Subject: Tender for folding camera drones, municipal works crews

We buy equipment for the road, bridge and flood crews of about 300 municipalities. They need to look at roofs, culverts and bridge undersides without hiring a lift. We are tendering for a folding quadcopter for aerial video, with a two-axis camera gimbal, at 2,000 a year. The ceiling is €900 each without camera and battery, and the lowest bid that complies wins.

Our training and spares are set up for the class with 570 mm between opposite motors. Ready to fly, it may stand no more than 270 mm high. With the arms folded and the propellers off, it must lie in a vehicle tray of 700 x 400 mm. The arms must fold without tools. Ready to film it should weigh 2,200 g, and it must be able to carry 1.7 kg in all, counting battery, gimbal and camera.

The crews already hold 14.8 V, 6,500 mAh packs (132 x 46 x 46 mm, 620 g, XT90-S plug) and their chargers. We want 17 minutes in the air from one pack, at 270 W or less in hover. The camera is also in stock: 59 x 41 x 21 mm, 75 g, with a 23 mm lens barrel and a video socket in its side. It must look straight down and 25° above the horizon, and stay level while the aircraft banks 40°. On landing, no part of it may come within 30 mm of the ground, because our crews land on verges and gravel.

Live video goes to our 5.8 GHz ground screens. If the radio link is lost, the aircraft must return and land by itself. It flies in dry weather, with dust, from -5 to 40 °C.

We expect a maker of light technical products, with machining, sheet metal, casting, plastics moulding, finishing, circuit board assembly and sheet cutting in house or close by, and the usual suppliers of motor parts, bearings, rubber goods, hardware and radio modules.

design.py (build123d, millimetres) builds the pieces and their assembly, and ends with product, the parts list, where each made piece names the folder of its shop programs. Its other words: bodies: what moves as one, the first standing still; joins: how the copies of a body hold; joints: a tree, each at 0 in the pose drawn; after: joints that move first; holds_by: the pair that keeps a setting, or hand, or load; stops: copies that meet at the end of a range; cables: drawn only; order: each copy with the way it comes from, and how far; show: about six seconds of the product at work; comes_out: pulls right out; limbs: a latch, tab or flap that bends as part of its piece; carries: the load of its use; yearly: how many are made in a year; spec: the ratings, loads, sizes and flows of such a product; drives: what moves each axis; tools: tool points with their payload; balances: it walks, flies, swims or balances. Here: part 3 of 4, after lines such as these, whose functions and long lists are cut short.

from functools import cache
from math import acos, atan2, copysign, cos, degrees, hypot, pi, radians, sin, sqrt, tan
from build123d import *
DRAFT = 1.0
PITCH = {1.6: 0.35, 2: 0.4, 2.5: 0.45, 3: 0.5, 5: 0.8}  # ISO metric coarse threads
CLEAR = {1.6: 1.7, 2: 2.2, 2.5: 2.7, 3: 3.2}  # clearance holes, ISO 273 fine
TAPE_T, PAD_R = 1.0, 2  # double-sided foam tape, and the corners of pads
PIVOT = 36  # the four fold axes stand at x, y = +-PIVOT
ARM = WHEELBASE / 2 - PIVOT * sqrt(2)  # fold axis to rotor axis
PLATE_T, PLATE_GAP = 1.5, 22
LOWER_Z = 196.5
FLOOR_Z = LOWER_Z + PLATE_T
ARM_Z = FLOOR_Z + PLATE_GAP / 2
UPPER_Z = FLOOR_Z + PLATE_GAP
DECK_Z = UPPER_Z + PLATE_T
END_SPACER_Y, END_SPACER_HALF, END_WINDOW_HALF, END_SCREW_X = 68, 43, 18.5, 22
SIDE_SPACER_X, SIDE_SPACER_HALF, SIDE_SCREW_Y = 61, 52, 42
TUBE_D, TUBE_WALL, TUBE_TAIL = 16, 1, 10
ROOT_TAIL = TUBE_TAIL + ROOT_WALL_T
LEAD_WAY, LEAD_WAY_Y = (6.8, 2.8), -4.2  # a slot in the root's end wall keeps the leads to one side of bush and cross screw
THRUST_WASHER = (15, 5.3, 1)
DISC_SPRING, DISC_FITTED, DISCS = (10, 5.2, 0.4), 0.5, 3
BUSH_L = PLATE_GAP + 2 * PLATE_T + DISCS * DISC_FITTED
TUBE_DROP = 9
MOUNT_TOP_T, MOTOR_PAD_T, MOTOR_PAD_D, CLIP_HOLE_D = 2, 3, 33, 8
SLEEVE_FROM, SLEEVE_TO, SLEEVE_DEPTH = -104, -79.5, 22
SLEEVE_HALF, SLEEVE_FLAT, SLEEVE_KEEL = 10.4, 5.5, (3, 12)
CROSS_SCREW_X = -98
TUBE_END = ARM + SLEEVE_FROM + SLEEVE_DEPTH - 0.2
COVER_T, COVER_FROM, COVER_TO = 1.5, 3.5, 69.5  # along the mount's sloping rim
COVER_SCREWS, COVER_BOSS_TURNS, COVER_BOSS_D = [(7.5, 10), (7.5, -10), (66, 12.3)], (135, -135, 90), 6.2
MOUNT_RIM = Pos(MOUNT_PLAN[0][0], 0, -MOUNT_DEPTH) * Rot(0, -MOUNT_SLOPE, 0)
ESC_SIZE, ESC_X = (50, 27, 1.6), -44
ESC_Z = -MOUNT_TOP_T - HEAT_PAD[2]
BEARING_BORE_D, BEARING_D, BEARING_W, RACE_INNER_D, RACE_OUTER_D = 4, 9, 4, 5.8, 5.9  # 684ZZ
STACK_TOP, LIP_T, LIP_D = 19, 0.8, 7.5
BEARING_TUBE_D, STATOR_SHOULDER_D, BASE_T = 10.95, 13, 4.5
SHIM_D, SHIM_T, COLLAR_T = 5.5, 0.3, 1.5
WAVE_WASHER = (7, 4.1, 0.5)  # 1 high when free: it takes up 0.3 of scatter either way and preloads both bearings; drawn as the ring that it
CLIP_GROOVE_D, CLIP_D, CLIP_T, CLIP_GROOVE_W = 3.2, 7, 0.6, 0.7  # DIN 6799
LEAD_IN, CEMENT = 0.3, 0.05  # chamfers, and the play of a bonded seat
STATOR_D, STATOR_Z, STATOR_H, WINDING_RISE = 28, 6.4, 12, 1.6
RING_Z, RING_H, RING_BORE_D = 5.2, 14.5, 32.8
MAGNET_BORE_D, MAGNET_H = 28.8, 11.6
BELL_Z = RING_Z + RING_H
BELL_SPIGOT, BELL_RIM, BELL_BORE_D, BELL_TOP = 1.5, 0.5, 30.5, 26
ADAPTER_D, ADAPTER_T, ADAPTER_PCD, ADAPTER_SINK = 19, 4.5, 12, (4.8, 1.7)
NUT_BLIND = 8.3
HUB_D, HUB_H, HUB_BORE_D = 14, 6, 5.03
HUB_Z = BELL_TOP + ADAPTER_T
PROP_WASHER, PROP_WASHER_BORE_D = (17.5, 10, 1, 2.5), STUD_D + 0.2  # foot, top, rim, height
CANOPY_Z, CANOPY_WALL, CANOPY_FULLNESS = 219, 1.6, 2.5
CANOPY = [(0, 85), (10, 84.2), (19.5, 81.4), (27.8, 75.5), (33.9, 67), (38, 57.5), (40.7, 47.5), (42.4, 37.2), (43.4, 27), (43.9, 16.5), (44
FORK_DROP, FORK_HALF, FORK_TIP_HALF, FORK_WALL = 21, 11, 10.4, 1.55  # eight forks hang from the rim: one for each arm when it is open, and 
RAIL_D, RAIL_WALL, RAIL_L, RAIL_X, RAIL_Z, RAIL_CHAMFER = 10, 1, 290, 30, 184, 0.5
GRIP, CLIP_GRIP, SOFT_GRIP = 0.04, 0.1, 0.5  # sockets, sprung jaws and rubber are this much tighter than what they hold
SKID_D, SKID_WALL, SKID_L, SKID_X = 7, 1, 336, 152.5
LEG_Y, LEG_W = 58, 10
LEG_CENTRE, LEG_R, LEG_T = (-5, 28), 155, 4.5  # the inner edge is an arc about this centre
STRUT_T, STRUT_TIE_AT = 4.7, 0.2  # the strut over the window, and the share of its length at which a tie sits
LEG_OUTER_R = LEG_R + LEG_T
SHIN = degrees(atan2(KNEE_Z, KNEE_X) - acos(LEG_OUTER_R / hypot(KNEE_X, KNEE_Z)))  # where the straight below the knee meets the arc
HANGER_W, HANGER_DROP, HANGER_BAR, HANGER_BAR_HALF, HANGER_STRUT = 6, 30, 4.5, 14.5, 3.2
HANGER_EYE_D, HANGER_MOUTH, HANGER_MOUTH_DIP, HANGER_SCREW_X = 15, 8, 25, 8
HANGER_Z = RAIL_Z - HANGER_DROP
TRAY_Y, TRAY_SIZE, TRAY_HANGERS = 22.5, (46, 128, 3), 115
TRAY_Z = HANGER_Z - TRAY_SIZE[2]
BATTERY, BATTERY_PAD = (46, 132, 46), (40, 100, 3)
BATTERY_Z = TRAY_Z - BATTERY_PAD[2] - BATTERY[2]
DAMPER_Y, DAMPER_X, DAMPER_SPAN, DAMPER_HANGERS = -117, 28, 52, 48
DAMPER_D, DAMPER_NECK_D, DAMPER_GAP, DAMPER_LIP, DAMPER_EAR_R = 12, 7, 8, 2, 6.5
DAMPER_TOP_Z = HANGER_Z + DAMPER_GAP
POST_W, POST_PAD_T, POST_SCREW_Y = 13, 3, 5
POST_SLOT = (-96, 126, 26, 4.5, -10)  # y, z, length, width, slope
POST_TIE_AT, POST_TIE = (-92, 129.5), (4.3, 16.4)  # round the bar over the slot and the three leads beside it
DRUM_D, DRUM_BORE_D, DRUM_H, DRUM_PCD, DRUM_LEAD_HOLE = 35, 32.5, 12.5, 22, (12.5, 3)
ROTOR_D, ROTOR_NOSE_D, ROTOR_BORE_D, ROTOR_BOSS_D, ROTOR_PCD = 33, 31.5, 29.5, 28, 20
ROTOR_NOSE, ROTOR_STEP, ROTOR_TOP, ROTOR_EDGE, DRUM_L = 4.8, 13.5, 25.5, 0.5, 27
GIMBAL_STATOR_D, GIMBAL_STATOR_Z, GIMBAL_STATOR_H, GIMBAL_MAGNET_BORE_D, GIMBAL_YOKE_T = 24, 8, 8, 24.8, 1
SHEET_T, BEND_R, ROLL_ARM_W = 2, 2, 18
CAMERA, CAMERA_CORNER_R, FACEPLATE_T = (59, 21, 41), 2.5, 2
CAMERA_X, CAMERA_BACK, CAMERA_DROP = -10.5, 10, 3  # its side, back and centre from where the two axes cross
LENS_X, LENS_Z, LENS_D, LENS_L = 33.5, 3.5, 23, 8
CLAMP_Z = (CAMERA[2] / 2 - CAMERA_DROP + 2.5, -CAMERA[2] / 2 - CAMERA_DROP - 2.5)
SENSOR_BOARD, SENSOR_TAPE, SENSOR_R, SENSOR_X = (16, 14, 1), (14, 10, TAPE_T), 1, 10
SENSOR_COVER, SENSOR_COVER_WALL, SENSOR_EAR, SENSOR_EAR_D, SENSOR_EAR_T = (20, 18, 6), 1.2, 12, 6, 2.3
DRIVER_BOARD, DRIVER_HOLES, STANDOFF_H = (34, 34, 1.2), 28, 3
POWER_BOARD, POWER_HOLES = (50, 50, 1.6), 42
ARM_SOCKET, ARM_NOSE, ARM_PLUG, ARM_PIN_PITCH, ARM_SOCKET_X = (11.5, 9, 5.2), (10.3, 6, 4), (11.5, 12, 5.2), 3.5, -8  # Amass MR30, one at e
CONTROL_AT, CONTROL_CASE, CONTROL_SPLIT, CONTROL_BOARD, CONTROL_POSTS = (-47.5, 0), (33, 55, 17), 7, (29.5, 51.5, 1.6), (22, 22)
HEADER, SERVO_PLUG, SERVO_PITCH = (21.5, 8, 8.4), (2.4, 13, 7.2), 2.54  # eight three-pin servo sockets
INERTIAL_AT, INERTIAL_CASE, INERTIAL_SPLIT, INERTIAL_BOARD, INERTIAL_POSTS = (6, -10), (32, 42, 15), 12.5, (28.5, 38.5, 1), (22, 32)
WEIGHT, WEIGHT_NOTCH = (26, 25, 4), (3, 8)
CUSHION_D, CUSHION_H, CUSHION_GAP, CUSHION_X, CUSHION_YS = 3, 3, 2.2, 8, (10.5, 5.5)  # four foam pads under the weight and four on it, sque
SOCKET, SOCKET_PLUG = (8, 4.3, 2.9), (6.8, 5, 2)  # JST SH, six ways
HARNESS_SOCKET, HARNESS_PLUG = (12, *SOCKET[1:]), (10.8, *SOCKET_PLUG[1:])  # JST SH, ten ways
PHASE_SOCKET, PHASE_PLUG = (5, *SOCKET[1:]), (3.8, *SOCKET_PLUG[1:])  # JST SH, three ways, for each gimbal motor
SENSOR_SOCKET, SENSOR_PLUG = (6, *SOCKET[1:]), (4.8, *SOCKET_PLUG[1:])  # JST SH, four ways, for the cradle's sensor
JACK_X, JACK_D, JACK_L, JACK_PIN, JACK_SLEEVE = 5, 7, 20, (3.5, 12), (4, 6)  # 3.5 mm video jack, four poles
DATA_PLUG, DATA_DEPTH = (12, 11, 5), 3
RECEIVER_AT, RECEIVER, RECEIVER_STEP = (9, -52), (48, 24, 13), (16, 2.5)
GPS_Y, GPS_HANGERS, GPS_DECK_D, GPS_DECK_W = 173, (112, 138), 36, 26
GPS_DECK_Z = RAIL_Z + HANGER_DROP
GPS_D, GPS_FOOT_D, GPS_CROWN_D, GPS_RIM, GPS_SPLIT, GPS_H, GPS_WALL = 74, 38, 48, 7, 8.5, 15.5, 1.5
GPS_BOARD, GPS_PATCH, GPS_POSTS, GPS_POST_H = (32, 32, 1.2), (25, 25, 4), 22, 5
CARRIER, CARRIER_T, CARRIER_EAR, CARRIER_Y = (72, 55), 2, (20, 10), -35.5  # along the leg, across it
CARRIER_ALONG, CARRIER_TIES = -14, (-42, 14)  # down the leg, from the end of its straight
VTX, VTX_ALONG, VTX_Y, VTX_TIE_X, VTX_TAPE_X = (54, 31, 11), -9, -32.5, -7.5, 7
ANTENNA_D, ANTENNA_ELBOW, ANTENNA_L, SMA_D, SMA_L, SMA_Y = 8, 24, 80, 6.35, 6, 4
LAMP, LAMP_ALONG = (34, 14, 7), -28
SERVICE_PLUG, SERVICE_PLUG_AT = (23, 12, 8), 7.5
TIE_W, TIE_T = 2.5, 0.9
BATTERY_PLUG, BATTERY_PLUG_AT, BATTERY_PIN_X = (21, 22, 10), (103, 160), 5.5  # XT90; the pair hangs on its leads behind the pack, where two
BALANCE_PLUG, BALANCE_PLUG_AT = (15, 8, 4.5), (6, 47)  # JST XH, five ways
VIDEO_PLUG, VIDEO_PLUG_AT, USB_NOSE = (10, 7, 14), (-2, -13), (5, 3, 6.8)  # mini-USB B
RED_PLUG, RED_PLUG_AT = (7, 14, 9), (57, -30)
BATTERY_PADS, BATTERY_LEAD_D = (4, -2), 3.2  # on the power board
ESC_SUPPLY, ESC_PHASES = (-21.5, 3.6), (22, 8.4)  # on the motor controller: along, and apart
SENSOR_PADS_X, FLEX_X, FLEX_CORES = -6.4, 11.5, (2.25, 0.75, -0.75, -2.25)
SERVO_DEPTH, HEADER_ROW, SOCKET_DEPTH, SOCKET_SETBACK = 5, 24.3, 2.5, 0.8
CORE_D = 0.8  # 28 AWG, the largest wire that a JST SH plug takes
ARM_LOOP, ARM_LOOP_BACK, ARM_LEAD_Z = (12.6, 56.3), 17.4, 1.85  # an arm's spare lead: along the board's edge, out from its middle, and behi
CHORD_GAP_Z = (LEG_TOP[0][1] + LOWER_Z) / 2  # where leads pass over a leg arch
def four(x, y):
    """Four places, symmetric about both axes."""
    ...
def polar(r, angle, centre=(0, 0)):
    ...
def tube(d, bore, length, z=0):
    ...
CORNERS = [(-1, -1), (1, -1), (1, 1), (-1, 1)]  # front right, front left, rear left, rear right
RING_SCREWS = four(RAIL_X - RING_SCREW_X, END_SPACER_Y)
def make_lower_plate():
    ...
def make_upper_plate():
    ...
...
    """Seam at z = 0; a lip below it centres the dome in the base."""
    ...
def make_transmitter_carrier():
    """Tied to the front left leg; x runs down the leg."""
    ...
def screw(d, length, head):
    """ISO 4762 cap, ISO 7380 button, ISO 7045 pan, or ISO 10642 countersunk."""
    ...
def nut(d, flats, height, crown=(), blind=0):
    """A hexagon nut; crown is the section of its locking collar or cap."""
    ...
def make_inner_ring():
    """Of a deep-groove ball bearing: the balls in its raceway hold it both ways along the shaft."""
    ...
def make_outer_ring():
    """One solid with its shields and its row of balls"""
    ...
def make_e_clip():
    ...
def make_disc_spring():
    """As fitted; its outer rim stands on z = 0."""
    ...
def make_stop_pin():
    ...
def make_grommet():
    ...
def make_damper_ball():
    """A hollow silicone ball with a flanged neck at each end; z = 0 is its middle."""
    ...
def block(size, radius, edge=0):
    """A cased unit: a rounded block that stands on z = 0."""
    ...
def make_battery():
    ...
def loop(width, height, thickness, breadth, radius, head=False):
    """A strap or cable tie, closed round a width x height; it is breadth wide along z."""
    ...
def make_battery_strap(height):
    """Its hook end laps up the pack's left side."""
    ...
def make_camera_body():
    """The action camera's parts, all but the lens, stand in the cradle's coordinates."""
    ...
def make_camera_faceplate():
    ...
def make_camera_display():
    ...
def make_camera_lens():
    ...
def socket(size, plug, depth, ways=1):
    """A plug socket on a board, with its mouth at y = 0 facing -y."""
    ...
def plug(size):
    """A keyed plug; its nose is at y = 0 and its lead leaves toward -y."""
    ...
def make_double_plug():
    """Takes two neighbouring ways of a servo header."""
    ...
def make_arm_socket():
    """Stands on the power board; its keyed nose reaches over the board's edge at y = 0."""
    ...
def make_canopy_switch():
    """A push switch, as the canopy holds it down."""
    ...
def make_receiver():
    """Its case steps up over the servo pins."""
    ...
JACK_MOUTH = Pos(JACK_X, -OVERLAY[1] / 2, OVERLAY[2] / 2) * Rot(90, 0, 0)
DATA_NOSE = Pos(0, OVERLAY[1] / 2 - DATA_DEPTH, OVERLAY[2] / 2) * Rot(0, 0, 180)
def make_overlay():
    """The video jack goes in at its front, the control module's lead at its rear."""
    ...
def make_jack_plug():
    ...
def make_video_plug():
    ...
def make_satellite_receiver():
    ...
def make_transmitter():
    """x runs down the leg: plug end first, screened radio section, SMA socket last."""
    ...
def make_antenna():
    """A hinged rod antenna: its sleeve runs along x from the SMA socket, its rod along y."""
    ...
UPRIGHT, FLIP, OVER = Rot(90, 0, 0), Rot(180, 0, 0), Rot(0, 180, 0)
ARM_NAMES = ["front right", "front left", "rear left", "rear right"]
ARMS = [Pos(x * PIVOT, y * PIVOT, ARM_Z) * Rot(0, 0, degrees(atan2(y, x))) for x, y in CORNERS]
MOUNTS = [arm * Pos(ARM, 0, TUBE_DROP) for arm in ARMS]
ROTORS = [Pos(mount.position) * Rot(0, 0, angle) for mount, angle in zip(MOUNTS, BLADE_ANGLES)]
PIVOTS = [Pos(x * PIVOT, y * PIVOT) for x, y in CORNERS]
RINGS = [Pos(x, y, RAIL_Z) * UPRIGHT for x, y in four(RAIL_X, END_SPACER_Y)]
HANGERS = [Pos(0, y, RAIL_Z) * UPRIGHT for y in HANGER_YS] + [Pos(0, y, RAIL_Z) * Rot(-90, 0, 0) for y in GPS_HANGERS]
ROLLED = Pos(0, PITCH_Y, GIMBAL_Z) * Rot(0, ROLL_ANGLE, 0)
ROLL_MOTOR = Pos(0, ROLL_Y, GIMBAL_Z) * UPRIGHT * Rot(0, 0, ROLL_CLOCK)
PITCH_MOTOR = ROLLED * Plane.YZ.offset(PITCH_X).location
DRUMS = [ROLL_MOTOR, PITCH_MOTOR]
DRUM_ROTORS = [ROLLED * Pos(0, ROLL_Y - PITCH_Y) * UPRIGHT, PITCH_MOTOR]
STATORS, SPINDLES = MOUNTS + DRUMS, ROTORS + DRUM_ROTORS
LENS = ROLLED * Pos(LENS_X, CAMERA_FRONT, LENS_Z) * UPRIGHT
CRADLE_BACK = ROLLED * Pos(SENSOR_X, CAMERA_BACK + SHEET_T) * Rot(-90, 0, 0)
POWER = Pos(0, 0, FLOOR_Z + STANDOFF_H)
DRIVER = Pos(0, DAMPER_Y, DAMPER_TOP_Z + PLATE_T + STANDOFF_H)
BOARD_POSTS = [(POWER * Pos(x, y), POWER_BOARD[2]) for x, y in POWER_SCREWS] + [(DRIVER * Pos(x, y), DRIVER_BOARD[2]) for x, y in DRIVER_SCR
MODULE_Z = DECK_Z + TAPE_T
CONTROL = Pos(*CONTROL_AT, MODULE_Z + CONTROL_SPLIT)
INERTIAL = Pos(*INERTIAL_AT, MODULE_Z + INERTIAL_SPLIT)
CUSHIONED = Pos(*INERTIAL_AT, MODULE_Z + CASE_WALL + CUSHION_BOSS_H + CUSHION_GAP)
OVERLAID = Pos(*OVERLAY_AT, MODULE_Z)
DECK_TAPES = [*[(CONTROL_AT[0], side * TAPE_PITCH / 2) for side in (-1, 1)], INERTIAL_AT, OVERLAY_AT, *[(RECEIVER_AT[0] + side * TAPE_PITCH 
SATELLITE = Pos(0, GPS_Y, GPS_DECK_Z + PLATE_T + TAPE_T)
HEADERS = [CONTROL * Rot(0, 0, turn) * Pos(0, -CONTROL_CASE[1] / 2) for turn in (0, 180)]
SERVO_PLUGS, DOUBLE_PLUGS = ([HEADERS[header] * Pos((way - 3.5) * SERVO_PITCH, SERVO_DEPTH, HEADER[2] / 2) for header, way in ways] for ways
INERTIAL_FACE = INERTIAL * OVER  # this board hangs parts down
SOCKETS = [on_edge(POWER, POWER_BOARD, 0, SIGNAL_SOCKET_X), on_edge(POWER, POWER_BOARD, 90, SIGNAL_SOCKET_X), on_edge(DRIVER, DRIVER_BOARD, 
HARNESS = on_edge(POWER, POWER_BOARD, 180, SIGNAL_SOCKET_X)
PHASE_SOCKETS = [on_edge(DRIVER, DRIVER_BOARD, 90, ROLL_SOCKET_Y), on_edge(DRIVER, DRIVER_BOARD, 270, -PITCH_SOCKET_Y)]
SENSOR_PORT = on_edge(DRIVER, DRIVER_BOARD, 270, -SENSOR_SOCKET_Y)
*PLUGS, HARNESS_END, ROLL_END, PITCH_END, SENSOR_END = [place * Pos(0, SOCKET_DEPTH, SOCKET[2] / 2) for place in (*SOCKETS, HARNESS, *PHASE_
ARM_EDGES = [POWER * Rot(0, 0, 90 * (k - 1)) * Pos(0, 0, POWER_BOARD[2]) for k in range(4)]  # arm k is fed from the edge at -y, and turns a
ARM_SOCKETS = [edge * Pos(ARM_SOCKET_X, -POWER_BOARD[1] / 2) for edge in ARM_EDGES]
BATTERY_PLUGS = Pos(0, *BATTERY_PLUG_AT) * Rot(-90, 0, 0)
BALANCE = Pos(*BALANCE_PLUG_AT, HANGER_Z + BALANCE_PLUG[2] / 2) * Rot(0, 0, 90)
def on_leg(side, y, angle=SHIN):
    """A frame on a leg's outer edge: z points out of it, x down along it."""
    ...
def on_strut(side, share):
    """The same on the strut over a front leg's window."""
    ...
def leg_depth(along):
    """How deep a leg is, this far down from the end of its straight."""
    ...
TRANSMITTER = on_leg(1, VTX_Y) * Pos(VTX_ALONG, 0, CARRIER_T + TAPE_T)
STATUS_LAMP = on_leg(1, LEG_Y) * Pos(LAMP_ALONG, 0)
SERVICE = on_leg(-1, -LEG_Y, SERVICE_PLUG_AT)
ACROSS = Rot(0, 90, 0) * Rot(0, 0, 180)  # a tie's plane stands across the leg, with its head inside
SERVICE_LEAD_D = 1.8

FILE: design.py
TIE_DEPTHS = [leg_depth(along) + CARRIER_T for along in CARRIER_TIES]
SERVICE_TIE_AT = -CARRIER_TIES[1] / 2
STRUT_TIE_DEPTH, VTX_TIE_DEPTH = STRUT_T + SERVICE_LEAD_D + 0.2, VTX[2] + TAPE_T + CARRIER_T
POST_GRIP = Pos(0, *POST_TIE_AT) * Rot(POST_SLOT[4], 0, 0)

if __name__ == "__main__":
    bearing_zs = (0, STACK_TOP - BEARING_W)
    hanger, leg_arch, end_spacer, side_spacer, rail_ring = make_hanger(), make_leg_arch(), make_end_spacer(), make_side_spacer(), make_rail_ring()
    rail, skid, rail_plug, grommet = make_rail(), make_skid(), make_rail_plug(), make_grommet()
    arm_tube, arm_root, pivot_bush, motor_mount, controller_cover = make_arm_tube(), make_arm_root(), make_pivot_bush(), make_motor_mount(), make_controller_cover()
    esc_board, heat_pad, motor_base, motor_bell, flux_ring = make_esc_board(), make_heat_pad(), make_motor_base(), make_motor_bell(), make_flux_ring()
    motor_shaft, bearing_spacer, prop_adapter, prop_washer, e_clip = make_motor_shaft(), make_bearing_spacer(), make_prop_adapter(), make_prop_washer(), make_e_clip()
    gimbal_base, gimbal_shell, gimbal_rotor, gimbal_shaft, damper_ball = make_gimbal_base(), make_gimbal_shell(), make_gimbal_rotor(), make_gimbal_shaft(), make_damper_ball()
    sensor_board, sensor_cushion, module_tape = make_sensor_board(), make_sensor_cushion(), make_module_tape()
    stator, coils, magnets = stator_core(STATOR_D, STATOR_H), winding(STATOR_D, STATOR_H), magnet_ring(RING_BORE_D - CEMENT, MAGNET_BORE_D, MAGNET_H, 0.2)
    gimbal_stator, gimbal_coils = stator_core(GIMBAL_STATOR_D, GIMBAL_STATOR_H), winding(GIMBAL_STATOR_D, GIMBAL_STATOR_H)
    gimbal_magnets = magnet_ring(ROTOR_BORE_D - CEMENT, GIMBAL_MAGNET_BORE_D, GIMBAL_STATOR_H + 1, GIMBAL_YOKE_T)
    inner_ring, outer_ring = make_inner_ring(), make_outer_ring()
    shim, collar, wave_washer, stop_pin = tube(SHIM_D, BEARING_BORE_D + 0.05, SHIM_T), tube(SHIM_D, BEARING_BORE_D + 0.05, COLLAR_T), tube(*WAVE_WASHER), make_stop_pin()
    thrust_washer, disc_spring, pivot_washer, standoff = tube(*THRUST_WASHER), make_disc_spring(), tube(7, CLEAR[3], 0.5), nut(2, 4, STANDOFF_H)
    lead_bush = tube(DRUM_LEAD_HOLE[1] + SOFT_GRIP / 2, DRUM_LEAD_HOLE[1] - 1.2, SHEET_T + BASE_T)
    pivot_screw, motor_screw, spacer_screw, plate_screw = screw(3, 8, "button"), screw(3, 6, "button"), screw(2.5, 30, "button"), screw(2.5, 8, "button")
    post_screw = screw(2.5, 6, "button")
    cap_screw, cross_screw, adapter_screw, rotor_screw = screw(2.5, 6, "cap"), screw(2.5, 22, "cap"), screw(2.5, 8, "cap"), screw(2, 6, "sunk")
    board_screw, drum_screw, clamp_screw, sensor_screw = screw(2, 8, "pan"), screw(2, 6, "pan"), screw(2, 22, "pan"), screw(1.6, 4, "pan")
    spacer_nut, board_nut = nut(2.5, 5, 2, [(4.7, 2), (4, 2.75)]), nut(2, 4, 1.6)
    prop_nut = nut(5, 8, 4, [(7.6, 4), (7.6, 6.2)], NUT_BLIND)
    header, servo_plug, double_plug = socket(HEADER, SERVO_PLUG, SERVO_DEPTH, 8), plug(SERVO_PLUG), make_double_plug()
    arm_socket, arm_plug = make_arm_socket(), socket(ARM_PLUG, ARM_NOSE, ARM_NOSE[1])
    small_socket, small_plug = socket(SOCKET, SOCKET_PLUG, SOCKET_DEPTH), plug(SOCKET_PLUG)
    phase_socket, phase_plug = socket(PHASE_SOCKET, PHASE_PLUG, SOCKET_DEPTH), plug(PHASE_PLUG)
    service_tie, strut_tie = loop(leg_depth(SERVICE_TIE_AT) + SERVICE_LEAD_D + 0.2, LEG_W, TIE_T, TIE_W, 0.3, True), loop(STRUT_TIE_DEPTH, LEG_W, TIE_T, TIE_W, 0.1, True)
    sleeve_top = SLEEVE_HALF - (SLEEVE_TO - CROSS_SCREW_X - 2.3) * tan(radians(DRAFT)) - TUBE_DROP
    strapped = HANGER_Z - BATTERY_Z

    assembly = Compound(children=[
        Pos(0, 0, LOWER_Z) * make_lower_plate(),  # Lower plate-1
        Pos(0, 0, UPPER_Z) * make_upper_plate(),  # Upper plate-1
        *[Pos(0, side * END_SPACER_Y, ARM_Z) * UPRIGHT * end_spacer for side in (-1, 1)],  # End spacer
        *[Rot(0, 0, turn) * Pos(0, SIDE_SPACER_X, ARM_Z) * UPRIGHT * side_spacer for turn in (90, 270)],  # Side spacer
        *[Pos(x, y, DECK_Z) * spacer_screw for x, y in four(END_SCREW_X, END_SPACER_Y) + four(SIDE_SPACER_X, SIDE_SCREW_Y)],  # Spacer screw
        *[Pos(x, y, LOWER_Z) * FLIP * spacer_nut for x, y in four(SIDE_SPACER_X, SIDE_SCREW_Y)],  # Spacer nut

        *[at * Pos(0, 0, LOWER_Z) * pivot_bush for at in PIVOTS],  # Pivot bush
        *[at * Pos(0, 0, z) * thrust_washer for z in (FLOOR_Z, UPPER_Z - THRUST_WASHER[2]) for at in PIVOTS],  # Thrust washer
        *[at * Pos(0, 0, DECK_Z + (k + k % 2) * DISC_FITTED) * Rot(180 * k, 0, 0) * disc_spring for k in range(DISCS) for at in PIVOTS],  # Disc spring
        *[at * Pos(0, 0, LOWER_Z + BUSH_L) * pivot_washer for at in PIVOTS],  # Pivot washer
        *[at * Pos(0, 0, LOWER_Z + BUSH_L + 0.5) * pivot_screw for at in PIVOTS],  # Pivot screw
        Pos(0, 0, CANOPY_Z) * make_canopy(),  # Canopy-1

        *[at * arm_tube for at in ARMS],  # Arm tube
        *[at * arm_root for at in ARMS],  # Arm root
        *[at * motor_mount for at in MOUNTS],  # Motor mount
        *[at * Pos(CROSS_SCREW_X, 0, sleeve_top) * cross_screw for at in MOUNTS],  # Cross screw
        *[at * Pos(ESC_X, 0, ESC_Z) * heat_pad for at in MOUNTS],  # Heat pad
        *[at * Pos(ESC_X, 0, ESC_Z) * FLIP * esc_board for at in MOUNTS],  # Motor controller board
        *[at * MOUNT_RIM * controller_cover for at in MOUNTS],  # Controller cover
        *[at * MOUNT_RIM * Pos(x, y, -COVER_T) * FLIP * cap_screw for at in MOUNTS for x, y in COVER_SCREWS],  # Cover screw
        *[at * motor_base for at in MOUNTS],  # Motor base
        *[at * Pos(x, y, -MOTOR_PAD_T) * FLIP * motor_screw for at in MOUNTS for x, y in MOTOR_SCREWS],  # Motor screw
        *[at * Pos(0, 0, STATOR_Z) * stator for at in MOUNTS],  # Motor stator
        *[at * Pos(0, 0, STATOR_Z) * coils for at in MOUNTS],  # Motor winding
        *[at * Pos(0, 0, z) * outer_ring for at in STATORS for z in bearing_zs],  # Bearing outer ring
        *[at * Pos(0, 0, z) * inner_ring for at in SPINDLES for z in bearing_zs],  # Bearing inner ring
        *[at * Pos(0, 0, BEARING_W) * bearing_spacer for at in STATORS],  # Bearing spacer
        *[at * Pos(0, 0, STACK_TOP) * collar for at in SPINDLES],  # Shaft collar
        *[at * Pos(0, 0, STACK_TOP + COLLAR_T) * wave_washer for at in SPINDLES],  # Wave washer
        *[at * Pos(0, 0, -SHIM_T) * shim for at in SPINDLES],  # Shim
        *[at * Pos(0, 0, -SHIM_T - CLIP_T) * e_clip for at in SPINDLES],  # E-clip
        *[at * motor_shaft for at in ROTORS],  # Motor shaft
        *[at * motor_bell for at in ROTORS],  # Motor bell
        *[at * Pos(0, 0, RING_Z) * flux_ring for at in ROTORS],  # Flux ring
        *[at * Pos(0, 0, BELL_Z - BELL_SPIGOT - MAGNET_H) * magnets for at in ROTORS],  # Motor magnets
        *[at * Pos(0, 0, BELL_TOP) * prop_adapter for at in ROTORS],  # Propeller adapter
        *[at * Pos(x, y, HUB_Z - ADAPTER_SINK[1]) * adapter_screw for at in ROTORS for x, y in ADAPTER_SCREWS],  # Adapter screw
        *[at * Pos(0, 0, HUB_Z + HUB_H / 2) * make_propeller_ccw() for at in ROTORS[0::2]],  # Propeller CCW
        *[at * Pos(0, 0, HUB_Z + HUB_H / 2) * make_propeller_cw() for at in ROTORS[1::2]],  # Propeller CW
        *[at * Pos(0, 0, HUB_Z + HUB_H) * prop_washer for at in ROTORS],  # Propeller washer
        *[at * Pos(0, 0, HUB_Z + HUB_H + PROP_WASHER[3]) * prop_nut for at in ROTORS],  # Propeller nut

        *[at * rail_ring for at in RINGS],  # Rail ring
        *[Pos(x, y, FLOOR_Z) * plate_screw for x, y in RING_SCREWS],  # Ring screw
        *[at * grommet for at in RINGS],  # Grommet
        *[Pos(side * RAIL_X, 0, RAIL_Z) * UPRIGHT * rail for side in (-1, 1)],  # Rail
        *[Pos(x, y, RAIL_Z) * Rot(copysign(90, -y), 0, 0) * rail_plug for x, y in four(RAIL_X, RAIL_L / 2)],  # Rail plug
        *[Pos(0, side * LEG_Y) * UPRIGHT * leg_arch for side in (-1, 1)],  # Leg arch
        *[Pos(side * SKID_X, 0, SKID_D / 2) * UPRIGHT * skid for side in (-1, 1)],  # Skid
        *[at * hanger for at in HANGERS],  # Hanger
        *[at * Pos(side * HANGER_SCREW_X, -HANGER_DROP - t) * UPRIGHT * plate_screw for at, t in zip(HANGERS, 2 * [TRAY_SIZE[2]] + 4 * [PLATE_T]) for side in (-1, 1)],  # Hanger screw
        Pos(0, TRAY_Y, TRAY_Z) * make_battery_tray(),  # Battery tray-1
        Pos(0, TRAY_Y, TRAY_Z - BATTERY_PAD[2]) * make_battery_pad(),  # Battery pad-1
        Pos(0, TRAY_Y, BATTERY_Z) * make_battery(),  # Battery-1
        Pos(0, TRAY_Y, BATTERY_Z + strapped / 2) * UPRIGHT * make_battery_strap(strapped),  # Battery strap-1
        BALANCE * plug(BALANCE_PLUG),  # Balance plug-1

        Pos(0, DAMPER_Y, HANGER_Z - PLATE_T) * make_lower_damper_plate(),  # Lower damper plate-1
        Pos(0, DAMPER_Y, DAMPER_TOP_Z) * make_upper_damper_plate(),  # Upper damper plate-1
        *[Pos(x, DAMPER_Y + y, DAMPER_TOP_Z - DAMPER_GAP / 2) * damper_ball for x, y in DAMPERS],  # Damper ball
        Plane.YZ.offset(-POST_W / 2).location * make_gimbal_post(),  # Gimbal post-1
        *[Pos(0, DAMPER_Y + side * POST_SCREW_Y, DAMPER_TOP_Z + PLATE_T) * post_screw for side in (-1, 1)],  # Post screw
        POST_GRIP * Rot(0, 90, 0) * Rot(90, 0, 0) * loop(*POST_TIE, TIE_T, TIE_W, 0.3, True),  # Post tie-1
        *[at * gimbal_base for at in DRUMS],  # Gimbal base
        *[at * gimbal_shell for at in DRUMS],  # Gimbal shell
        *[at * Pos(x, y) * stop_pin for at, pins in zip(DRUMS, (STOP_PINS, STOP_PINS[:1])) for x, y in pins],  # Stop pin
        *[at * Pos(0, DRUM_LEAD_HOLE[0], -SHEET_T) * lead_bush for at in DRUMS],  # Lead bush
        *[at * Pos(0, 0, GIMBAL_STATOR_Z) * gimbal_stator for at in DRUMS],  # Gimbal stator
        *[at * Pos(0, 0, GIMBAL_STATOR_Z) * gimbal_coils for at in DRUMS],  # Gimbal winding
        *[at * gimbal_rotor for at in DRUM_ROTORS],  # Gimbal rotor
        *[at * gimbal_shaft for at in DRUM_ROTORS],  # Gimbal shaft
        *[at * Pos(0, 0, GIMBAL_STATOR_Z - 0.5) * gimbal_magnets for at in DRUM_ROTORS],  # Gimbal magnets
        *[ROLL_MOTOR * Pos(x, y, -POST_PAD_T) * FLIP * drum_screw for x, y in DRUM_SCREWS[1::2]],  # Drum screw
        *[PITCH_MOTOR * Pos(x, y, -SHEET_T) * FLIP * drum_screw for x, y in DRUM_SCREWS],  # Drum screw
        *[at * Pos(x, y, DRUM_L + SHEET_T) * rotor_screw for at in DRUM_ROTORS for x, y in ROTOR_SCREWS],  # Rotor screw
        ROLLED * make_roll_arm(),  # Roll arm-1
        ROLLED * make_cradle(),  # Cradle-1
        LENS * make_retainer(),  # Retainer-1
        *[ROLLED * Pos(LENS_X, CAMERA_BACK + SHEET_T, z) * Rot(-90, 0, 0) * clamp_screw for z in CLAMP_Z],  # Clamp screw
        CRADLE_BACK * make_sensor_tape(),  # Sensor tape-1
        CRADLE_BACK * Pos(0, 0, TAPE_T) * sensor_board,  # Sensor board-1
        CRADLE_BACK * make_sensor_cover(),  # Sensor cover-1
        *[CRADLE_BACK * Pos(0, side * SENSOR_EAR, SENSOR_EAR_T) * sensor_screw for side in (-1, 1)],  # Sensor screw
        ROLLED * make_camera_body(),  # Camera body-1
        ROLLED * make_camera_faceplate(),  # Camera faceplate-1
        ROLLED * make_camera_display(),  # Camera display-1
        LENS * make_camera_lens(),  # Camera lens-1
        ROLLED * Pos(CAMERA_X + CAMERA[0], *VIDEO_PLUG_AT) * make_video_plug(),  # Video plug-1

        POWER * make_power_board(),  # Power board-1
        DRIVER * make_driver_board(),  # Gimbal driver board-1
        *[at * Pos(0, 0, -STANDOFF_H) * standoff for at, _ in BOARD_POSTS],  # Board spacer
        *[at * Pos(0, 0, -STANDOFF_H - PLATE_T) * FLIP * board_screw for at, _ in BOARD_POSTS],  # Board screw
        *[at * Pos(0, 0, thickness) * board_nut for at, thickness in BOARD_POSTS],  # Board nut
        *[at * small_socket for at in SOCKETS],  # Signal socket
        *[at * small_plug for at in PLUGS],  # Signal plug
        HARNESS * socket(HARNESS_SOCKET, HARNESS_PLUG, SOCKET_DEPTH),  # Harness socket-1
        HARNESS_END * plug(HARNESS_PLUG),  # Harness plug-1
        *[at * phase_socket for at in PHASE_SOCKETS],  # Phase socket
        *[at * phase_plug for at in (ROLL_END, PITCH_END)],  # Phase plug
        SENSOR_PORT * socket(SENSOR_SOCKET, SENSOR_PLUG, SOCKET_DEPTH),  # Sensor socket-1
        SENSOR_END * plug(SENSOR_PLUG),  # Sensor plug-1
        *[at * arm_socket for at in ARM_SOCKETS],  # Arm socket
        *[at * Rot(0, 0, 180) * arm_plug for at in ARM_SOCKETS],  # Arm plug
        *[Pos(x, y, DECK_Z) * module_tape for x, y in DECK_TAPES],  # Module tape
        *[at * Pos(0, 0, -TAPE_T) * module_tape for at in (SATELLITE, TRANSMITTER * Pos(VTX_TAPE_X, 0))],  # Module tape
        CONTROL * OVER * make_control_base(),  # Control base-1
        CONTROL * Pos(0, 0, -CONTROL_BOARD[2]) * make_control_board(),  # Control board-1
        CONTROL * make_control_lid(),  # Control lid-1
        *[at * header for at in HEADERS],  # Servo header
        CONTROL * make_canopy_switch(),  # Canopy switch-1
        *[at * servo_plug for at in SERVO_PLUGS],  # Servo plug
        *[at * double_plug for at in DOUBLE_PLUGS],  # Double plug
        INERTIAL * OVER * make_inertial_base(),  # Inertial base-1
        INERTIAL_FACE * make_inertial_board(),  # Inertial board-1
        INERTIAL * make_inertial_lid(),  # Inertial lid-1
        CUSHIONED * OVER * sensor_board,  # Sensor board-2
        CUSHIONED * make_sensor_weight(),  # Sensor weight-1
        *[CUSHIONED * Pos(x, y, z - (CUSHION_H - CUSHION_GAP) / 2) * sensor_cushion for row, z in zip(CUSHION_YS, (-CUSHION_GAP, WEIGHT[2])) for x, y in four(CUSHION_X, row)],  # Sensor cushion
        OVERLAID * make_overlay(),  # Overlay module-1
        OVERLAID * JACK_MOUTH * make_jack_plug(),  # Jack plug-1
        OVERLAID * DATA_NOSE * plug(DATA_PLUG),  # Data plug-1
        Pos(*RECEIVER_AT, MODULE_Z) * make_receiver(),  # Receiver-1
        Pos(0, GPS_Y, GPS_DECK_Z) * make_satellite_deck(),  # Satellite deck-1
        SATELLITE * make_satellite_base(),  # Satellite base-1
        SATELLITE * Pos(0, 0, GPS_POST_H) * make_satellite_receiver(),  # Satellite receiver-1
        SATELLITE * Pos(0, 0, GPS_SPLIT) * make_satellite_dome(),  # Satellite dome-1
        on_leg(1, CARRIER_Y) * Pos(CARRIER_ALONG, 0) * make_transmitter_carrier(),  # Transmitter carrier-1
        on_leg(1, -LEG_Y) * Pos(CARRIER_TIES[0], 0, CARRIER_T - TIE_DEPTHS[0] / 2) * ACROSS * loop(TIE_DEPTHS[0], LEG_W, TIE_T, TIE_W, 0.1, True),  # Upper carrier tie-1
        on_leg(1, -LEG_Y) * Pos(CARRIER_TIES[1], 0, CARRIER_T - TIE_DEPTHS[1] / 2) * ACROSS * loop(TIE_DEPTHS[1], LEG_W, TIE_T, TIE_W, 0.1, True),  # Lower carrier tie-1
        TRANSMITTER * make_transmitter(),  # Video transmitter-1
        TRANSMITTER * Pos(VTX_TIE_X, 0, VTX[2] - VTX_TIE_DEPTH / 2) * ACROSS * loop(VTX_TIE_DEPTH, VTX[1], TIE_T, TIE_W, 0.1, True),  # Transmitter tie-1
        TRANSMITTER * Pos(VTX[0] / 2 + 2, SMA_Y, VTX[2] / 2) * make_antenna(),  # Antenna-1
        STATUS_LAMP * block(LAMP, 2, 1.5),  # Status lamp-1
        on_leg(-1, -LEG_Y) * Pos(SERVICE_TIE_AT, 0, (SERVICE_LEAD_D + 0.2 - leg_depth(SERVICE_TIE_AT)) / 2) * ACROSS * service_tie,  # Lead tie-1
        *[on_strut(side, STRUT_TIE_AT) * Pos(0, 0, STRUT_TIE_DEPTH / 2 - STRUT_T) * ACROSS * strut_tie for side in (-1, 1)],  # Strut tie
        SERVICE * block(SERVICE_PLUG, 2, 1.5),  # Service plug-1
        BATTERY_PLUGS * plug(BATTERY_PLUG),  # Battery socket-1
        BATTERY_PLUGS * Rot(0, 0, 180) * plug(BATTERY_PLUG),  # Battery plug-1
        Pos(*RED_PLUG_AT, LOWER_Z) * FLIP * block(RED_PLUG, 1, 1),  # Link plug-1
    ])


# ---------------------------------------------------------------- leads

def xyz(place, x=0, y=0, z=0):
    return [round(v, 2) for v in (place * Pos(x, y, z)).position]


def way(place, x=0, y=0, z=1):
    return [round(v, 5) for v in (place * Pos(x, y, z)).position - place.position]


def run(body, corners, place=Pos(), radius=25):
    """A lead's points along straights through the corners, each corner bent as gently as its straights allow."""
    points = [(place * Pos(*corner)).position for corner in corners]
    ways = [(b - a).normalized() for a, b in zip(points, points[1:])]
    bends = [0, *(tan(radians(a.get_angle(b)) / 2) for a, b in zip(ways, ways[1:])), 0]
    room = [(b - a).length / max(bends[k] + bends[k + 1], 1e-6) for k, (a, b) in enumerate(zip(points, points[1:]))]
    stations = [(points[0], ways[0])]
    for k in range(1, len(points) - 1):
        r, (before, after) = min(radius, room[k - 1], room[k]), ways[k - 1:k + 1]
        middle = points[k] + (after - before).normalized() * r * (hypot(1, bends[k]) - 1)
        stations += [(points[k] - before * r * bends[k], before), (middle, (before + after).normalized()), (points[k] + after * r * bends[k], after)]
    stations.append((points[-1], ways[-1]))
    return [[body, [round(v, 2) for v in at], [round(v, 4) for v in to]] for k, (at, to) in enumerate(stations) if k == 0 or (at - stations[k - 1][0]).length > 0.5]


def lead(d, colour, *runs):
    return {"d": d, "finish": f"{colour} rubber", "through": [station for part in runs for station in part]}


def tail(place, length, reach=8):
    """A plug's rear end, and a point straight behind it."""
    return [xyz(place, 0, -length), xyz(place, 0, -length - reach)]


def arm_leads(k):
    """Supply and signal from the arm's plug, round a loop 7 mm longer than the fold needs, and through the tube; three phases round the mount's tip."""
    arm, body, mount = ARMS[k], f"{ARM_NAMES[k]} arm", MOUNTS[k]
    pads, under = ARM + ESC_X + ESC_SUPPLY[0], TUBE_DROP + ESC_Z - ESC_SIZE[2]
    leads = []
    for d, colour, side in ((2.4, "red", 1), (1.2, "white", 0), (2.4, "black", -1)):
        x, y, z = ARM_SOCKET_X - side * ARM_PIN_PITCH, side * ESC_SUPPLY[1], side * ARM_LEAD_Z
        spare = [*tail(ARM_SOCKETS[k] * Pos(-side * ARM_PIN_PITCH, 0, ARM_PLUG[2] / 2), ARM_PLUG[1], 2),
                 *[xyz(ARM_EDGES[k], along, -ARM_LOOP[1], ARM_Z + z - POWER_TOP) for along in (x, ARM_LOOP[0])], *[xyz(arm, -ROOT_TAIL - back, LEAD_WAY_Y, z) for back in (ARM_LOOP_BACK, 0)]]
        leads.append(lead(d, colour, run("frame", spare)[:-1],
                          run(body, [(-ROOT_TAIL, LEAD_WAY_Y, z), (TUBE_END - 6, LEAD_WAY_Y, z), (pads - 4, y, under - d / 2 - 0.1), (pads, y, under - d / 2)], arm)))
    for colour, y in zip(("red", "yellow", "black"), (-1, 0, 1)):
        leads.append(lead(2, colour, run(body, [(9.5, 2.2 * y, 3.4), (14, 2.2 * y, 1.2), (23.6, 3 * y, 1.2), (23.6, 3 * y, -11), (13, 3 * y, -11), (-6, 2.5 * y, -7.2),
                                                (ESC_X + ESC_PHASES[0], ESC_PHASES[1] * y, under - TUBE_DROP - 1)], mount)))
    return leads


def harness_lead(k, colour, place, shift, row):
    """One of ten wires from the power board to the control module; it passes under the rear arm's loop, and rises outside it."""
    start, end = tail(HARNESS_END * Pos(k - 4.5, 0), HARNESS_PLUG[1], 5), tail(place * Pos(shift, 0, row * SERVO_PITCH), SERVO_PLUG[1], 20)
    x, y, z = start[0][0], end[1][1], 238 - k
    return lead(CORE_D, colour, run("frame", [*start, (x, 39, 201), (x, 61, 201), (x, 61, 212), (x, y, 218), (x, y, z), *end[::-1]]))


def gimbal_supply(colour, pin):
    """From the power board over the front arch, with slack on the right so that it doesn't bridge the damper balls."""
    start, end = tail(PLUGS[0] * Pos(pin, 0), SOCKET_PLUG[1], 5), tail(PLUGS[2] * Pos(-pin, 0), SOCKET_PLUG[1], 13 + pin / 2)
    x, y = start[0][0], -77 - pin / 2
    return lead(CORE_D, colour, run("frame", [*start, (x, -40, CHORD_GAP_Z), (x, -70, CHORD_GAP_Z), (x - 16, y, 175), (-40, y, 174), (-52 - pin / 2, y - 2, 156), (-24, y - 3, 156), *end[::-1]]))


def to_transmitter(y, pin):
    """Under the front left strut's tie, and on to the transmitter's plug."""
    strut = on_strut(1, STRUT_TIE_AT)
    return [xyz(strut, -8, y, 1), xyz(strut, 8, y, 1), (96, -42 + y, 175), *[xyz(TRANSMITTER, -VTX[0] / 2 - back, pin, 6) for back in (12, 0)]]


def to_driver(side, z, place):
    """Forward under the post's tie, and up past the damper plates to a plug of the gimbal driver."""
    x, end = side * (POST_W / 2 + 0.75), tail(place, SOCKET_PLUG[1], 10.5)
    return [xyz(POST_GRIP, x, 18, z), xyz(POST_GRIP, x, -9, z), (side * 17, -105, 142), (*end[1][:2], 149), *end[::-1]]


servo = lambda k, reach: tail(SERVO_PLUGS[k], SERVO_PLUG[1], reach)
double = lambda k, reach: tail(DOUBLE_PLUGS[k], SERVO_PLUG[1], reach)
signal = lambda k, reach=6: tail(PLUGS[k], SOCKET_PLUG[1], reach)
jack = lambda x, reach: [xyz(OVERLAID * JACK_MOUTH, x, 0, JACK_L + JACK_SLEEVE[1] + out) for out in (0, reach)]
along_leg = lambda angle, lift=1: (-polar(LEG_OUTER_R + lift, angle, LEG_CENTRE)[0], -LEG_Y, polar(LEG_OUTER_R + lift, angle, LEG_CENTRE)[1])
POWER_TOP = FLOOR_Z + STANDOFF_H + POWER_BOARD[2]
PACK_END, RECEIVER_PINS = TRAY_Y + BATTERY[1] / 2, RECEIVER_AT[0] - RECEIVER[0] / 2
HARNESS_WIRES = [*[(colour, SERVO_PLUGS[-1], 0, row) for colour, row in (("red", 0), ("red", 1), ("black", -1), ("black", -1))],
                 *[("black" if (side, row) == (-1, -1) else "white", DOUBLE_PLUGS[2], side * SERVO_PITCH / 2, row) for side in (1, -1) for row in (1, 0, -1)]]

# Rails: 14.8 V from the 4S 6,500 mAh pack (16.8 V full), 18 A in hover and 76 A at most, on 12 AWG to the power board, where a suppressor diode clamps it.
#   The XT90-S behind the pack is the hard disconnect; its resistor charges the bus before its main contacts meet.
#   Each rotor motor: 16 A at full throttle on a full pack, 19 A at worst, by three 18 AWG phase leads from its 30 A controller, which has 440 uF at its input
#   and is fed through a 30 A fuse and an MR30 plug by two 16 AWG leads and a signal lead through the arm; no brake or encoder.
#   14.8 V through a 2 A fuse: 1 A on doubled wires to the gimbal driver, which feeds the roll and pitch motors (0.5 A each) and, with 3.3 V, the cradle's sensor.
#   The driver's supply plug has six ways, the sensor's four and each motor's three, so that no lead mates with a socket of another kind.
#   14.8 V through a 1 A fuse: 0.3 A to the video transmitter.
#   5 V, 1 A from the power board's converter, behind a 2 A fuse of its own, to the control module, and from there to receiver, inertial module, satellite disc, overlay and lamp.
#   The pack has no protection circuit, since a cut-off would drop the aircraft: the control module reads its voltage ahead of all fuses, warns by lamp and overlay, and lands. It is charged off the aircraft.
#   Six radio channels reach the control module: throttle, roll, pitch, yaw, flight mode and motor stop; a seventh tilts the camera. Loss of the link starts the return and landing.
#   The canopy switch has an input of its own on the control board. It is read only before the motors start, and never stops them in the air.
#   The gimbal's leads hang free from the post's tie, and the video lead from the damper plates, each long enough for both stops of both axes.
#   The leads to receiver, overlay, satellite disc, lamp, service plug, balance plug, gimbal motors and cradle sensor have three to six cores of 30 AWG each, drawn as one
CABLES = [
    *[cable for k in range(4) for cable in arm_leads(k)],
    *[cable for side, colour in ((1, "red"), (-1, "black")) for x, pin, y in [(side * BATTERY_PADS[0], side * BATTERY_PIN_X, BATTERY_PLUG_AT[0])] for cable in (
        lead(BATTERY_LEAD_D, colour, run("frame", [(x, BATTERY_PADS[1], POWER_TOP), (x, BATTERY_PADS[1], 191), (x, 20, 191), (x, 44, CHORD_GAP_Z), (pin, y, CHORD_GAP_Z), xyz(BATTERY_PLUGS, pin, -BATTERY_PLUG[1])])),
        lead(BATTERY_LEAD_D, colour, run("frame", [xyz(BATTERY_PLUGS, pin, BATTERY_PLUG[1]), (pin, y, 124), (pin, PACK_END, 124)])))],
    lead(2, "red", run("frame", [*tail(BALANCE, BALANCE_PLUG[1], 12), (42, 42, 174), (42, 22, 170), (30, 30, 146), (27, 60, 141), (27, PACK_END + 9, 141), (14, PACK_END + 9, 141), (14, PACK_END, 141)])),
    *[harness_lead(k, *wire) for k, wire in enumerate(HARNESS_WIRES)],
    *[lead(1.4, colour, run("frame", [*servo(k, 23 - 3 * k), (-24, -58.5 + 3 * k, 231), (RECEIVER_PINS, -58.5 + 3 * k, 231)])) for k, colour in enumerate(2 * ("red", "black", "white"))],
    *[lead(0.7, colour, run("frame", [*servo(6, 5), (INERTIAL_AT[0], 40.5, 233), signal(3)[0]], Pos(0, 0, z))) for colour, z in (("white", 0.7), ("red", 0), ("black", -0.7))],
    lead(1.6, "white", run("frame", [*servo(7, 8), (0, 44, 233), *tail(OVERLAID * DATA_NOSE, DATA_PLUG[1])[::-1]])),
    lead(1.8, "black", run("frame", [*servo(8, 11), (-4, 47, 233), (-4, 50, 214.5), (-4, 78, 214.5), (6, 94, 198), (40, 104, 194), (82, 92, 184), *[xyz(STATUS_LAMP, -LAMP[0] / 2 - back, 0, 4) for back in (14, 0)]])),
    lead(1.8, "white", run("frame", [*double(1, 14.5), (2, 50, 233), (2, 52, 214.5), (2, 84, 214.5), (0, 104, 222), (0, 126, 223.4), xyz(SATELLITE, 0, -GPS_BOARD[0] / 2, 7)])),
    lead(SERVICE_LEAD_D, "white", run("frame", [*double(0, 7), (-72, -42, 231), (-72, -33, 192.5), (-53, -33, 193.5), *[xyz(on_strut(-1, STRUT_TIE_AT), x, 0, 1) for x in (-10, 8)],
                                                (-84, -LEG_Y, 174.5), (-111, -LEG_Y, 149.6), along_leg(SHIN, 1), along_leg(24, 1.6), along_leg(17, 3.5), xyz(SERVICE, -SERVICE_PLUG[0] / 2, 0, 4)])),
    *[gimbal_supply(colour, pin) for colour, pin in (("red", -2.5), ("red", -1.5), ("black", 1.5), ("black", 2.5))],
    lead(CORE_D, "white", run("frame", [(RECEIVER_PINS, -61.5, 227), (-21, -61.5, 227), (-14, -75, 225), (-6, -75, 186), *tail(PLUGS[2] * Pos(-0.5, 0), SOCKET_PLUG[1], 12)[::-1]])),
    *[lead(0.3, "orange", run("frame", [(-SENSOR_PADS_X, y, -SENSOR_BOARD[2] - 0.15), (FLEX_X, y, -SENSOR_BOARD[2] - 0.15), (FLEX_X, y, WEIGHT[2] + CUSHION_GAP)], CUSHIONED, 2)) for y in FLEX_CORES],
    *[cable for side, colour in ((1, "red"), (-1, "black")) for x in [RED_PLUG_AT[0] + 1.5 * side] for cable in (
        lead(CORE_D, colour, run("frame", [*tail(PLUGS[1] * Pos(-2.5 * side, 0), SOCKET_PLUG[1], 5), (40, 6 - 2 * side, 192), (x, -8, 192), (x, RED_PLUG_AT[1] + RED_PLUG[1] / 2, 192)])),
        lead(CORE_D, colour, run("frame", [(x, RED_PLUG_AT[1] - RED_PLUG[1] / 2, 192), (x, -46, 192), *to_transmitter(side - 1.5, 3 + 1.5 * side)])))],
    lead(1.3, "yellow", run("frame", [*jack(0.8, 6), (73, -44, 227), (73, -42, 193), (55, -45, 193), *to_transmitter(2, 7.5)])),
    lead(0.6, "grey", run("frame", [(RECEIVER_AT[0] + RECEIVER[0] / 2, -50, 231), (58, -50, 231), (73, -37, 217), (90, -36, 216.5), (130, -30, 230), (150, -28, 228)])),
    lead(1.5, "black", run("frame", [*[xyz(ROLL_MOTOR, 0, DRUM_LEAD_HOLE[0], z) for z in (BASE_T + 1.5, -11)], (8, -65, 124), *to_driver(1, 0, ROLL_END)])),
    lead(1.5, "black", run("roll link", [(0, DRUM_LEAD_HOLE[0], BASE_T + 1.5), (0, DRUM_LEAD_HOLE[0], -10), (7, 22, -7), (26, 21, 0), (40, 16, 1)], PITCH_MOTOR),
         run("frame", [(-29, -84, 121), (-26, -74, 120), (-17, -66, 122), *to_driver(-1, 0.7, PITCH_END)])),
    lead(1.2, "black", run("camera link", [(SENSOR_PADS_X, 0, TAPE_T + SENSOR_BOARD[2] + 0.6), (-17, 0, 2.8), (-24, 0, 8)], CRADLE_BACK),
         run("roll link", [(-22, 25, 8), (-29, 24, 12), (-34, 30, 13), (-35, 39, 13)], ROLLED), run("frame", [(-26, -85, 119), (-24, -76, 118), (-16, -68, 120.5), *to_driver(-1, -0.8, SENSOR_END)])),
    *[lead(1.1, colour, run("camera link", [(0, 0, 0), (0, 0, 6), (5, 3, 11)], ROLLED * Pos(CAMERA_X + CAMERA[0] + 6 + shift, VIDEO_PLUG_AT[0], VIDEO_PLUG_AT[1] + 10)),
           run("frame", [(50 + shift, -102, 108), (38 + shift, -88, 113), (21 + shift, -94, 118), (21 + shift, -112, 146), (21 + shift, -112, 176), (14 + shift, -100, 186), (14 + shift, -76, 190),
                         (14 + shift, -76, 226), (26, -69 - shift, 228), *jack(shift - 0.6, 28)[::-1]])) for colour, shift in (("yellow", -0.55), ("black", 0.55))],
]


# ---------------------------------------------------------------- the product

def some(name, first, count=1):
    return [f"{name}-{n}" for n in range(first + 1, first + count + 1)]


def of(k, *names):
    """The copies that belong to arm or motor k; a name may come with how many each has."""
    return [copy for name in names for name, count in [name if isinstance(name, tuple) else (name, 1)] for copy in some(name, k * count, count)]


def put(copies, direction=None, travel=30, **more):
    step = {"put": [copies] if isinstance(copies, str) else copies, **more}
    return {**step, "from": list(direction), "travel": travel} if direction else step


def made(name, material, finish, **more):
    return {name: {"folder": name.lower().replace(" ", "_"), "material": material, "finish": finish, **more}}


def bought(name, sold_as, finish=None, **more):
    return {name: {"bought": sold_as, **({"finish": finish} if finish else {}), **more}}


def female(d, start, end):
    return {"male": False, "d": d, "pitch": PITCH[d], "from": list(start), "to": list(end)}


def sma(male, start, length):
    """The 1/4-36 thread of an SMA coupling, along x."""
    return {"male": male, "d": SMA_D, "pitch": 25.4 / 36, "from": list(start), "to": [start[0] + length, *start[1:]]}


UP, DOWN, FORE, AFT, LEFT = (0, 0, 1), (0, 0, -1), (0, -1, 0), (0, 1, 0), (1, 0, 0)
LAMINATE, CARBON, NYLON, BLACK, ALLOY = "phenolic laminate", "#2b2927 plastic", "PA6-GF30", "#1d1d1e plastic", "aluminium 6061-T6"
ANODISED, SILVER, DARK = "#1c1c1e anodised", "#c4c6c8 plastic", "blackened steel"
PROPELLERS = ["Propeller CCW-1", "Propeller CW-1", "Propeller CCW-2", "Propeller CW-2"]
FIXED_STACK, TURNING_STACK = (("Bearing outer ring", 2), "Bearing spacer"), (("Bearing inner ring", 2), "Shaft collar", "Wave washer", "Shim", "E-clip")
CAMERA_PARTS = ["Camera body-1", "Camera faceplate-1", "Camera display-1", "Camera lens-1"]
FOLD_WAYS = [x * y for x, y in CORNERS]
FORK_REACH = (CANOPY[0][1] / 2 ** (1 / CANOPY_FULLNESS) - PIVOT) * sqrt(2)  # from a fold axis along the open arm to the canopy's rim
PRONG_ROOT, PRONG_BEND = -8, 2.6  # a prong bends at its neck, beside the tube
PRONGS = {f"{name} prong {n}": (FORK_PLACES[k], side) for k, name in enumerate(ARM_NAMES) for n, side in ((1, -1), (2, 1))}
RELEASED = dict.fromkeys(PRONGS, PRONG_BEND)
TAPED = [*[("Upper plate-1", module) for module in (*2 * ["Control base-1"], "Inertial base-1", "Overlay module-1", *2 * ["Receiver-1"])],
         ("Satellite deck-1", "Satellite base-1"), ("Transmitter carrier-1", "Video transmitter-1")]


def prong(name, place, side):
    """One side of an open arm's fork, which the tube bends aside."""
    inner = sqrt((TUBE_D / 2) ** 2 - (PRONG_ROOT - FORK_Z) ** 2)
    corners = [xyz(place, FORK_REACH + x, side * y, z) for x in (-4, 0.5) for y in (inner - 0.5, FORK_HALF + 0.5) for z in (-FORK_DROP - 1, PRONG_ROOT)]
    return {"name": name, "of": "Canopy-1", "box": [[pick(values) for values in zip(*corners)] for pick in (min, max)],
            "at": xyz(place, FORK_REACH, side * inner, CANOPY_Z + PRONG_ROOT), "axis": way(place, side, 0, 0), "range": [0, PRONG_BEND]}


def bearing_steps(k, place):
    """Both bearings and their spacer go into the base from its outer face."""
    (outer_low, outer_high), (inner_low, inner_high), back = of(k, FIXED_STACK[0]), of(k, TURNING_STACK[0]), way(place, 0, 0, -1)
    return [put([outer_high, inner_high], back), put(of(k, "Bearing spacer"), back), put([outer_low, inner_low], back)]


def closing_steps(k, rotor, place):
    """The rotor's shaft slides through the bearings, and is held by shim and clip against the wave washer."""
    return [put(of(k, "Shaft collar"), way(place)), put(of(k, "Wave washer"), way(place)), put(rotor, way(place), 40), put(of(k, "Shim"), way(place, 0, 0, -1)), put(of(k, "E-clip"), way(place, -1, 0, 0))]


def arm_steps(k):
    name, out, under = ARM_NAMES[k], way(ARMS[k], 1, 0, 0), way(MOUNTS[k] * MOUNT_RIM, 0, 0, -1)
    back = [-v for v in out]
    return [
        {"group": f"{name} bell", "steps": [put(of(k, "Motor bell")), put(of(k, "Motor shaft"), DOWN), put(of(k, "Flux ring"), DOWN), put(of(k, "Motor magnets"), DOWN)]},
        {"group": f"{name} stator", "steps": [put(of(k, "Motor stator", "Motor winding"))]},
        {"group": f"{name} motor", "steps": [put(of(k, "Motor base")), *bearing_steps(k, MOUNTS[k]), put(f"@{name} stator", UP), *closing_steps(k, f"@{name} bell", ROTORS[k]),
                                             put(of(k, "Propeller adapter"), UP), put(of(k, ("Adapter screw", 3)), UP)]},
        {"group": f"{name} arm", "steps": [put(of(k, "Motor mount")), put(of(k, "Heat pad"), DOWN), put(of(k, "Motor controller board"), DOWN), put(f"@{name} motor", UP), put(of(k, ("Motor screw", 4)), DOWN),
                                           put(of(k, "Controller cover"), under), put(of(k, ("Cover screw", 3)), under), put(of(k, "Arm tube"), back), put(of(k, "Cross screw"), UP), put(of(k, "Arm root"), back)]}]


def drum_steps(k, name, pins):
    out, back = way(DRUMS[k]), way(DRUMS[k], 0, 0, -1)
    return [
        {"group": f"{name} rotor", "steps": [put(of(k, "Gimbal rotor")), put(of(k, "Gimbal shaft"), back, 40), put(of(k, "Gimbal magnets"), back)]},
        {"group": f"{name} stator", "steps": [put(of(k, "Gimbal stator", "Gimbal winding"))]},
        {"group": f"{name} motor", "steps": [put(of(k, "Gimbal base")), put(pins, out), put(of(k, "Lead bush"), back), *bearing_steps(4 + k, DRUMS[k]), put(f"@{name} stator", out),
                                             put(of(k, "Gimbal shell"), out), *closing_steps(4 + k, f"@{name} rotor", DRUM_ROTORS[k])]}]


def plugging(places, name, first=0):
    return [put(f"{name}-{first + k + 1}", way(place, 0, -1, 0), 6) for k, place in enumerate(places)]


SIDEWAYS = way(ROLLED, 1, 0, 0)
ORDER = [
    *[step for k in range(4) for step in arm_steps(k)], *drum_steps(0, "roll", some("Stop pin", 0, 2)), *drum_steps(1, "pitch", "Stop pin-3"),
    {"group": "power board", "steps": [put("Power board-1"), put([*some("Signal socket", 0, 2), "Harness socket-1", *some("Arm socket", 0, 4)], UP),
                                       *plugging(PLUGS[:2], "Signal plug"), *plugging([HARNESS_END], "Harness plug")]},
    {"group": "driver board", "steps": [put("Gimbal driver board-1"), put(["Signal socket-3", *some("Phase socket", 0, 2), "Sensor socket-1"], UP),
                                        *plugging(PLUGS[2:3], "Signal plug", 2), *plugging([ROLL_END, PITCH_END], "Phase plug"), *plugging([SENSOR_END], "Sensor plug")]},
    {"group": "control board", "steps": [put("Control board-1"), put([*some("Servo header", 0, 2), "Canopy switch-1"], UP)]},
    {"group": "control module", "steps": [put("Control base-1"), put("@control board", UP), put("Control lid-1", UP), *plugging(SERVO_PLUGS, "Servo plug"), *plugging(DOUBLE_PLUGS, "Double plug")]},
    {"group": "overlay", "steps": [put("Overlay module-1"), put("Jack plug-1", FORE, 15), put("Data plug-1", AFT, 6)]},
    {"group": "flight sensor", "steps": [put("Sensor weight-1"), put("Sensor board-2", DOWN), put(some("Sensor cushion", 0, 4), DOWN), put(some("Sensor cushion", 4, 4), UP)]},
    {"group": "inertial board", "steps": [put("Inertial board-1"), put("Signal socket-4", DOWN)]},
    {"group": "inertial module", "steps": [put("Inertial base-1"), put("@flight sensor", UP), put("@inertial board", UP), put("Inertial lid-1", UP), *plugging(PLUGS[3:], "Signal plug", 3)]},
    {"group": "satellite bracket", "steps": [put("Satellite deck-1"), put(some("Hanger", 4, 2), DOWN), put(some("Hanger screw", 8, 4), UP), put("Module tape-7", UP), put("Satellite base-1", UP),
                                             put("Satellite receiver-1", UP), put("Satellite dome-1", UP)]},
    {"group": "battery tray", "steps": [put("Battery tray-1"), put(some("Hanger", 0, 2), UP), put(some("Hanger screw", 0, 4), DOWN), put("Battery pad-1", DOWN)]},
    {"group": "cradle", "steps": [put("Cradle-1"), put("Sensor tape-1", AFT), put("Sensor board-1", AFT), put("Sensor cover-1", AFT), put(some("Sensor screw", 0, 2), AFT)]},
    {"group": "gimbal head", "steps": [put("Roll arm-1"), put("@roll motor", AFT), put(some("Rotor screw", 0, 2), FORE, 10), put("@pitch motor", SIDEWAYS, 10), put(some("Drum screw", 2, 4), way(ROLLED, -1, 0, 0)),
                                       put("@cradle", SIDEWAYS), put(some("Rotor screw", 2, 2), SIDEWAYS, 10)]},
    {"group": "gimbal", "steps": [put("Upper damper plate-1"), put(some("Board screw", 4, 4), DOWN), put(some("Board spacer", 4, 4), UP), put(some("Damper ball", 0, 4), DOWN),
                                  put("Lower damper plate-1", DOWN), put("Hanger-3", FORE), put("Hanger-4", AFT), put(some("Hanger screw", 4, 4), DOWN),
                                  put("Gimbal post-1", DOWN), put(some("Post screw", 0, 2), UP), put("@driver board", UP), put(some("Board nut", 4, 4), UP),
                                  put("@gimbal head", FORE, 8), put(some("Drum screw", 0, 2), AFT), put("Post tie-1", in_place="tied")]},
    *[{"group": f"rail ring {k + 1}", "steps": [put(of(k, "Rail ring")), put(of(k, "Grommet"), AFT)]} for k in range(4)],
    {"group": "camera", "steps": [put(CAMERA_PARTS)]},
    put("Lower plate-1"), put(some("Pivot bush", 0, 4), DOWN), put([f"@rail ring {k + 1}" for k in range(4)], DOWN), put(some("Ring screw", 0, 4), UP),
    put(some("Board screw", 0, 4), DOWN), put(some("Board spacer", 0, 4), UP), put("@power board", UP), put(some("Board nut", 0, 4), UP), put("Link plug-1", DOWN),
    put(some("End spacer", 0, 2) + some("Side spacer", 0, 2), UP), put(some("Thrust washer", 0, 4), UP),
    # Each arm drops onto its bush a little folded, and swings into its seat
    *[put(f"@{name} arm", UP, turn={"at": xyz(ARMS[k]), "axis": [0, 0, FOLD_WAYS[k]], "angle": 12}) for k, name in enumerate(ARM_NAMES)],
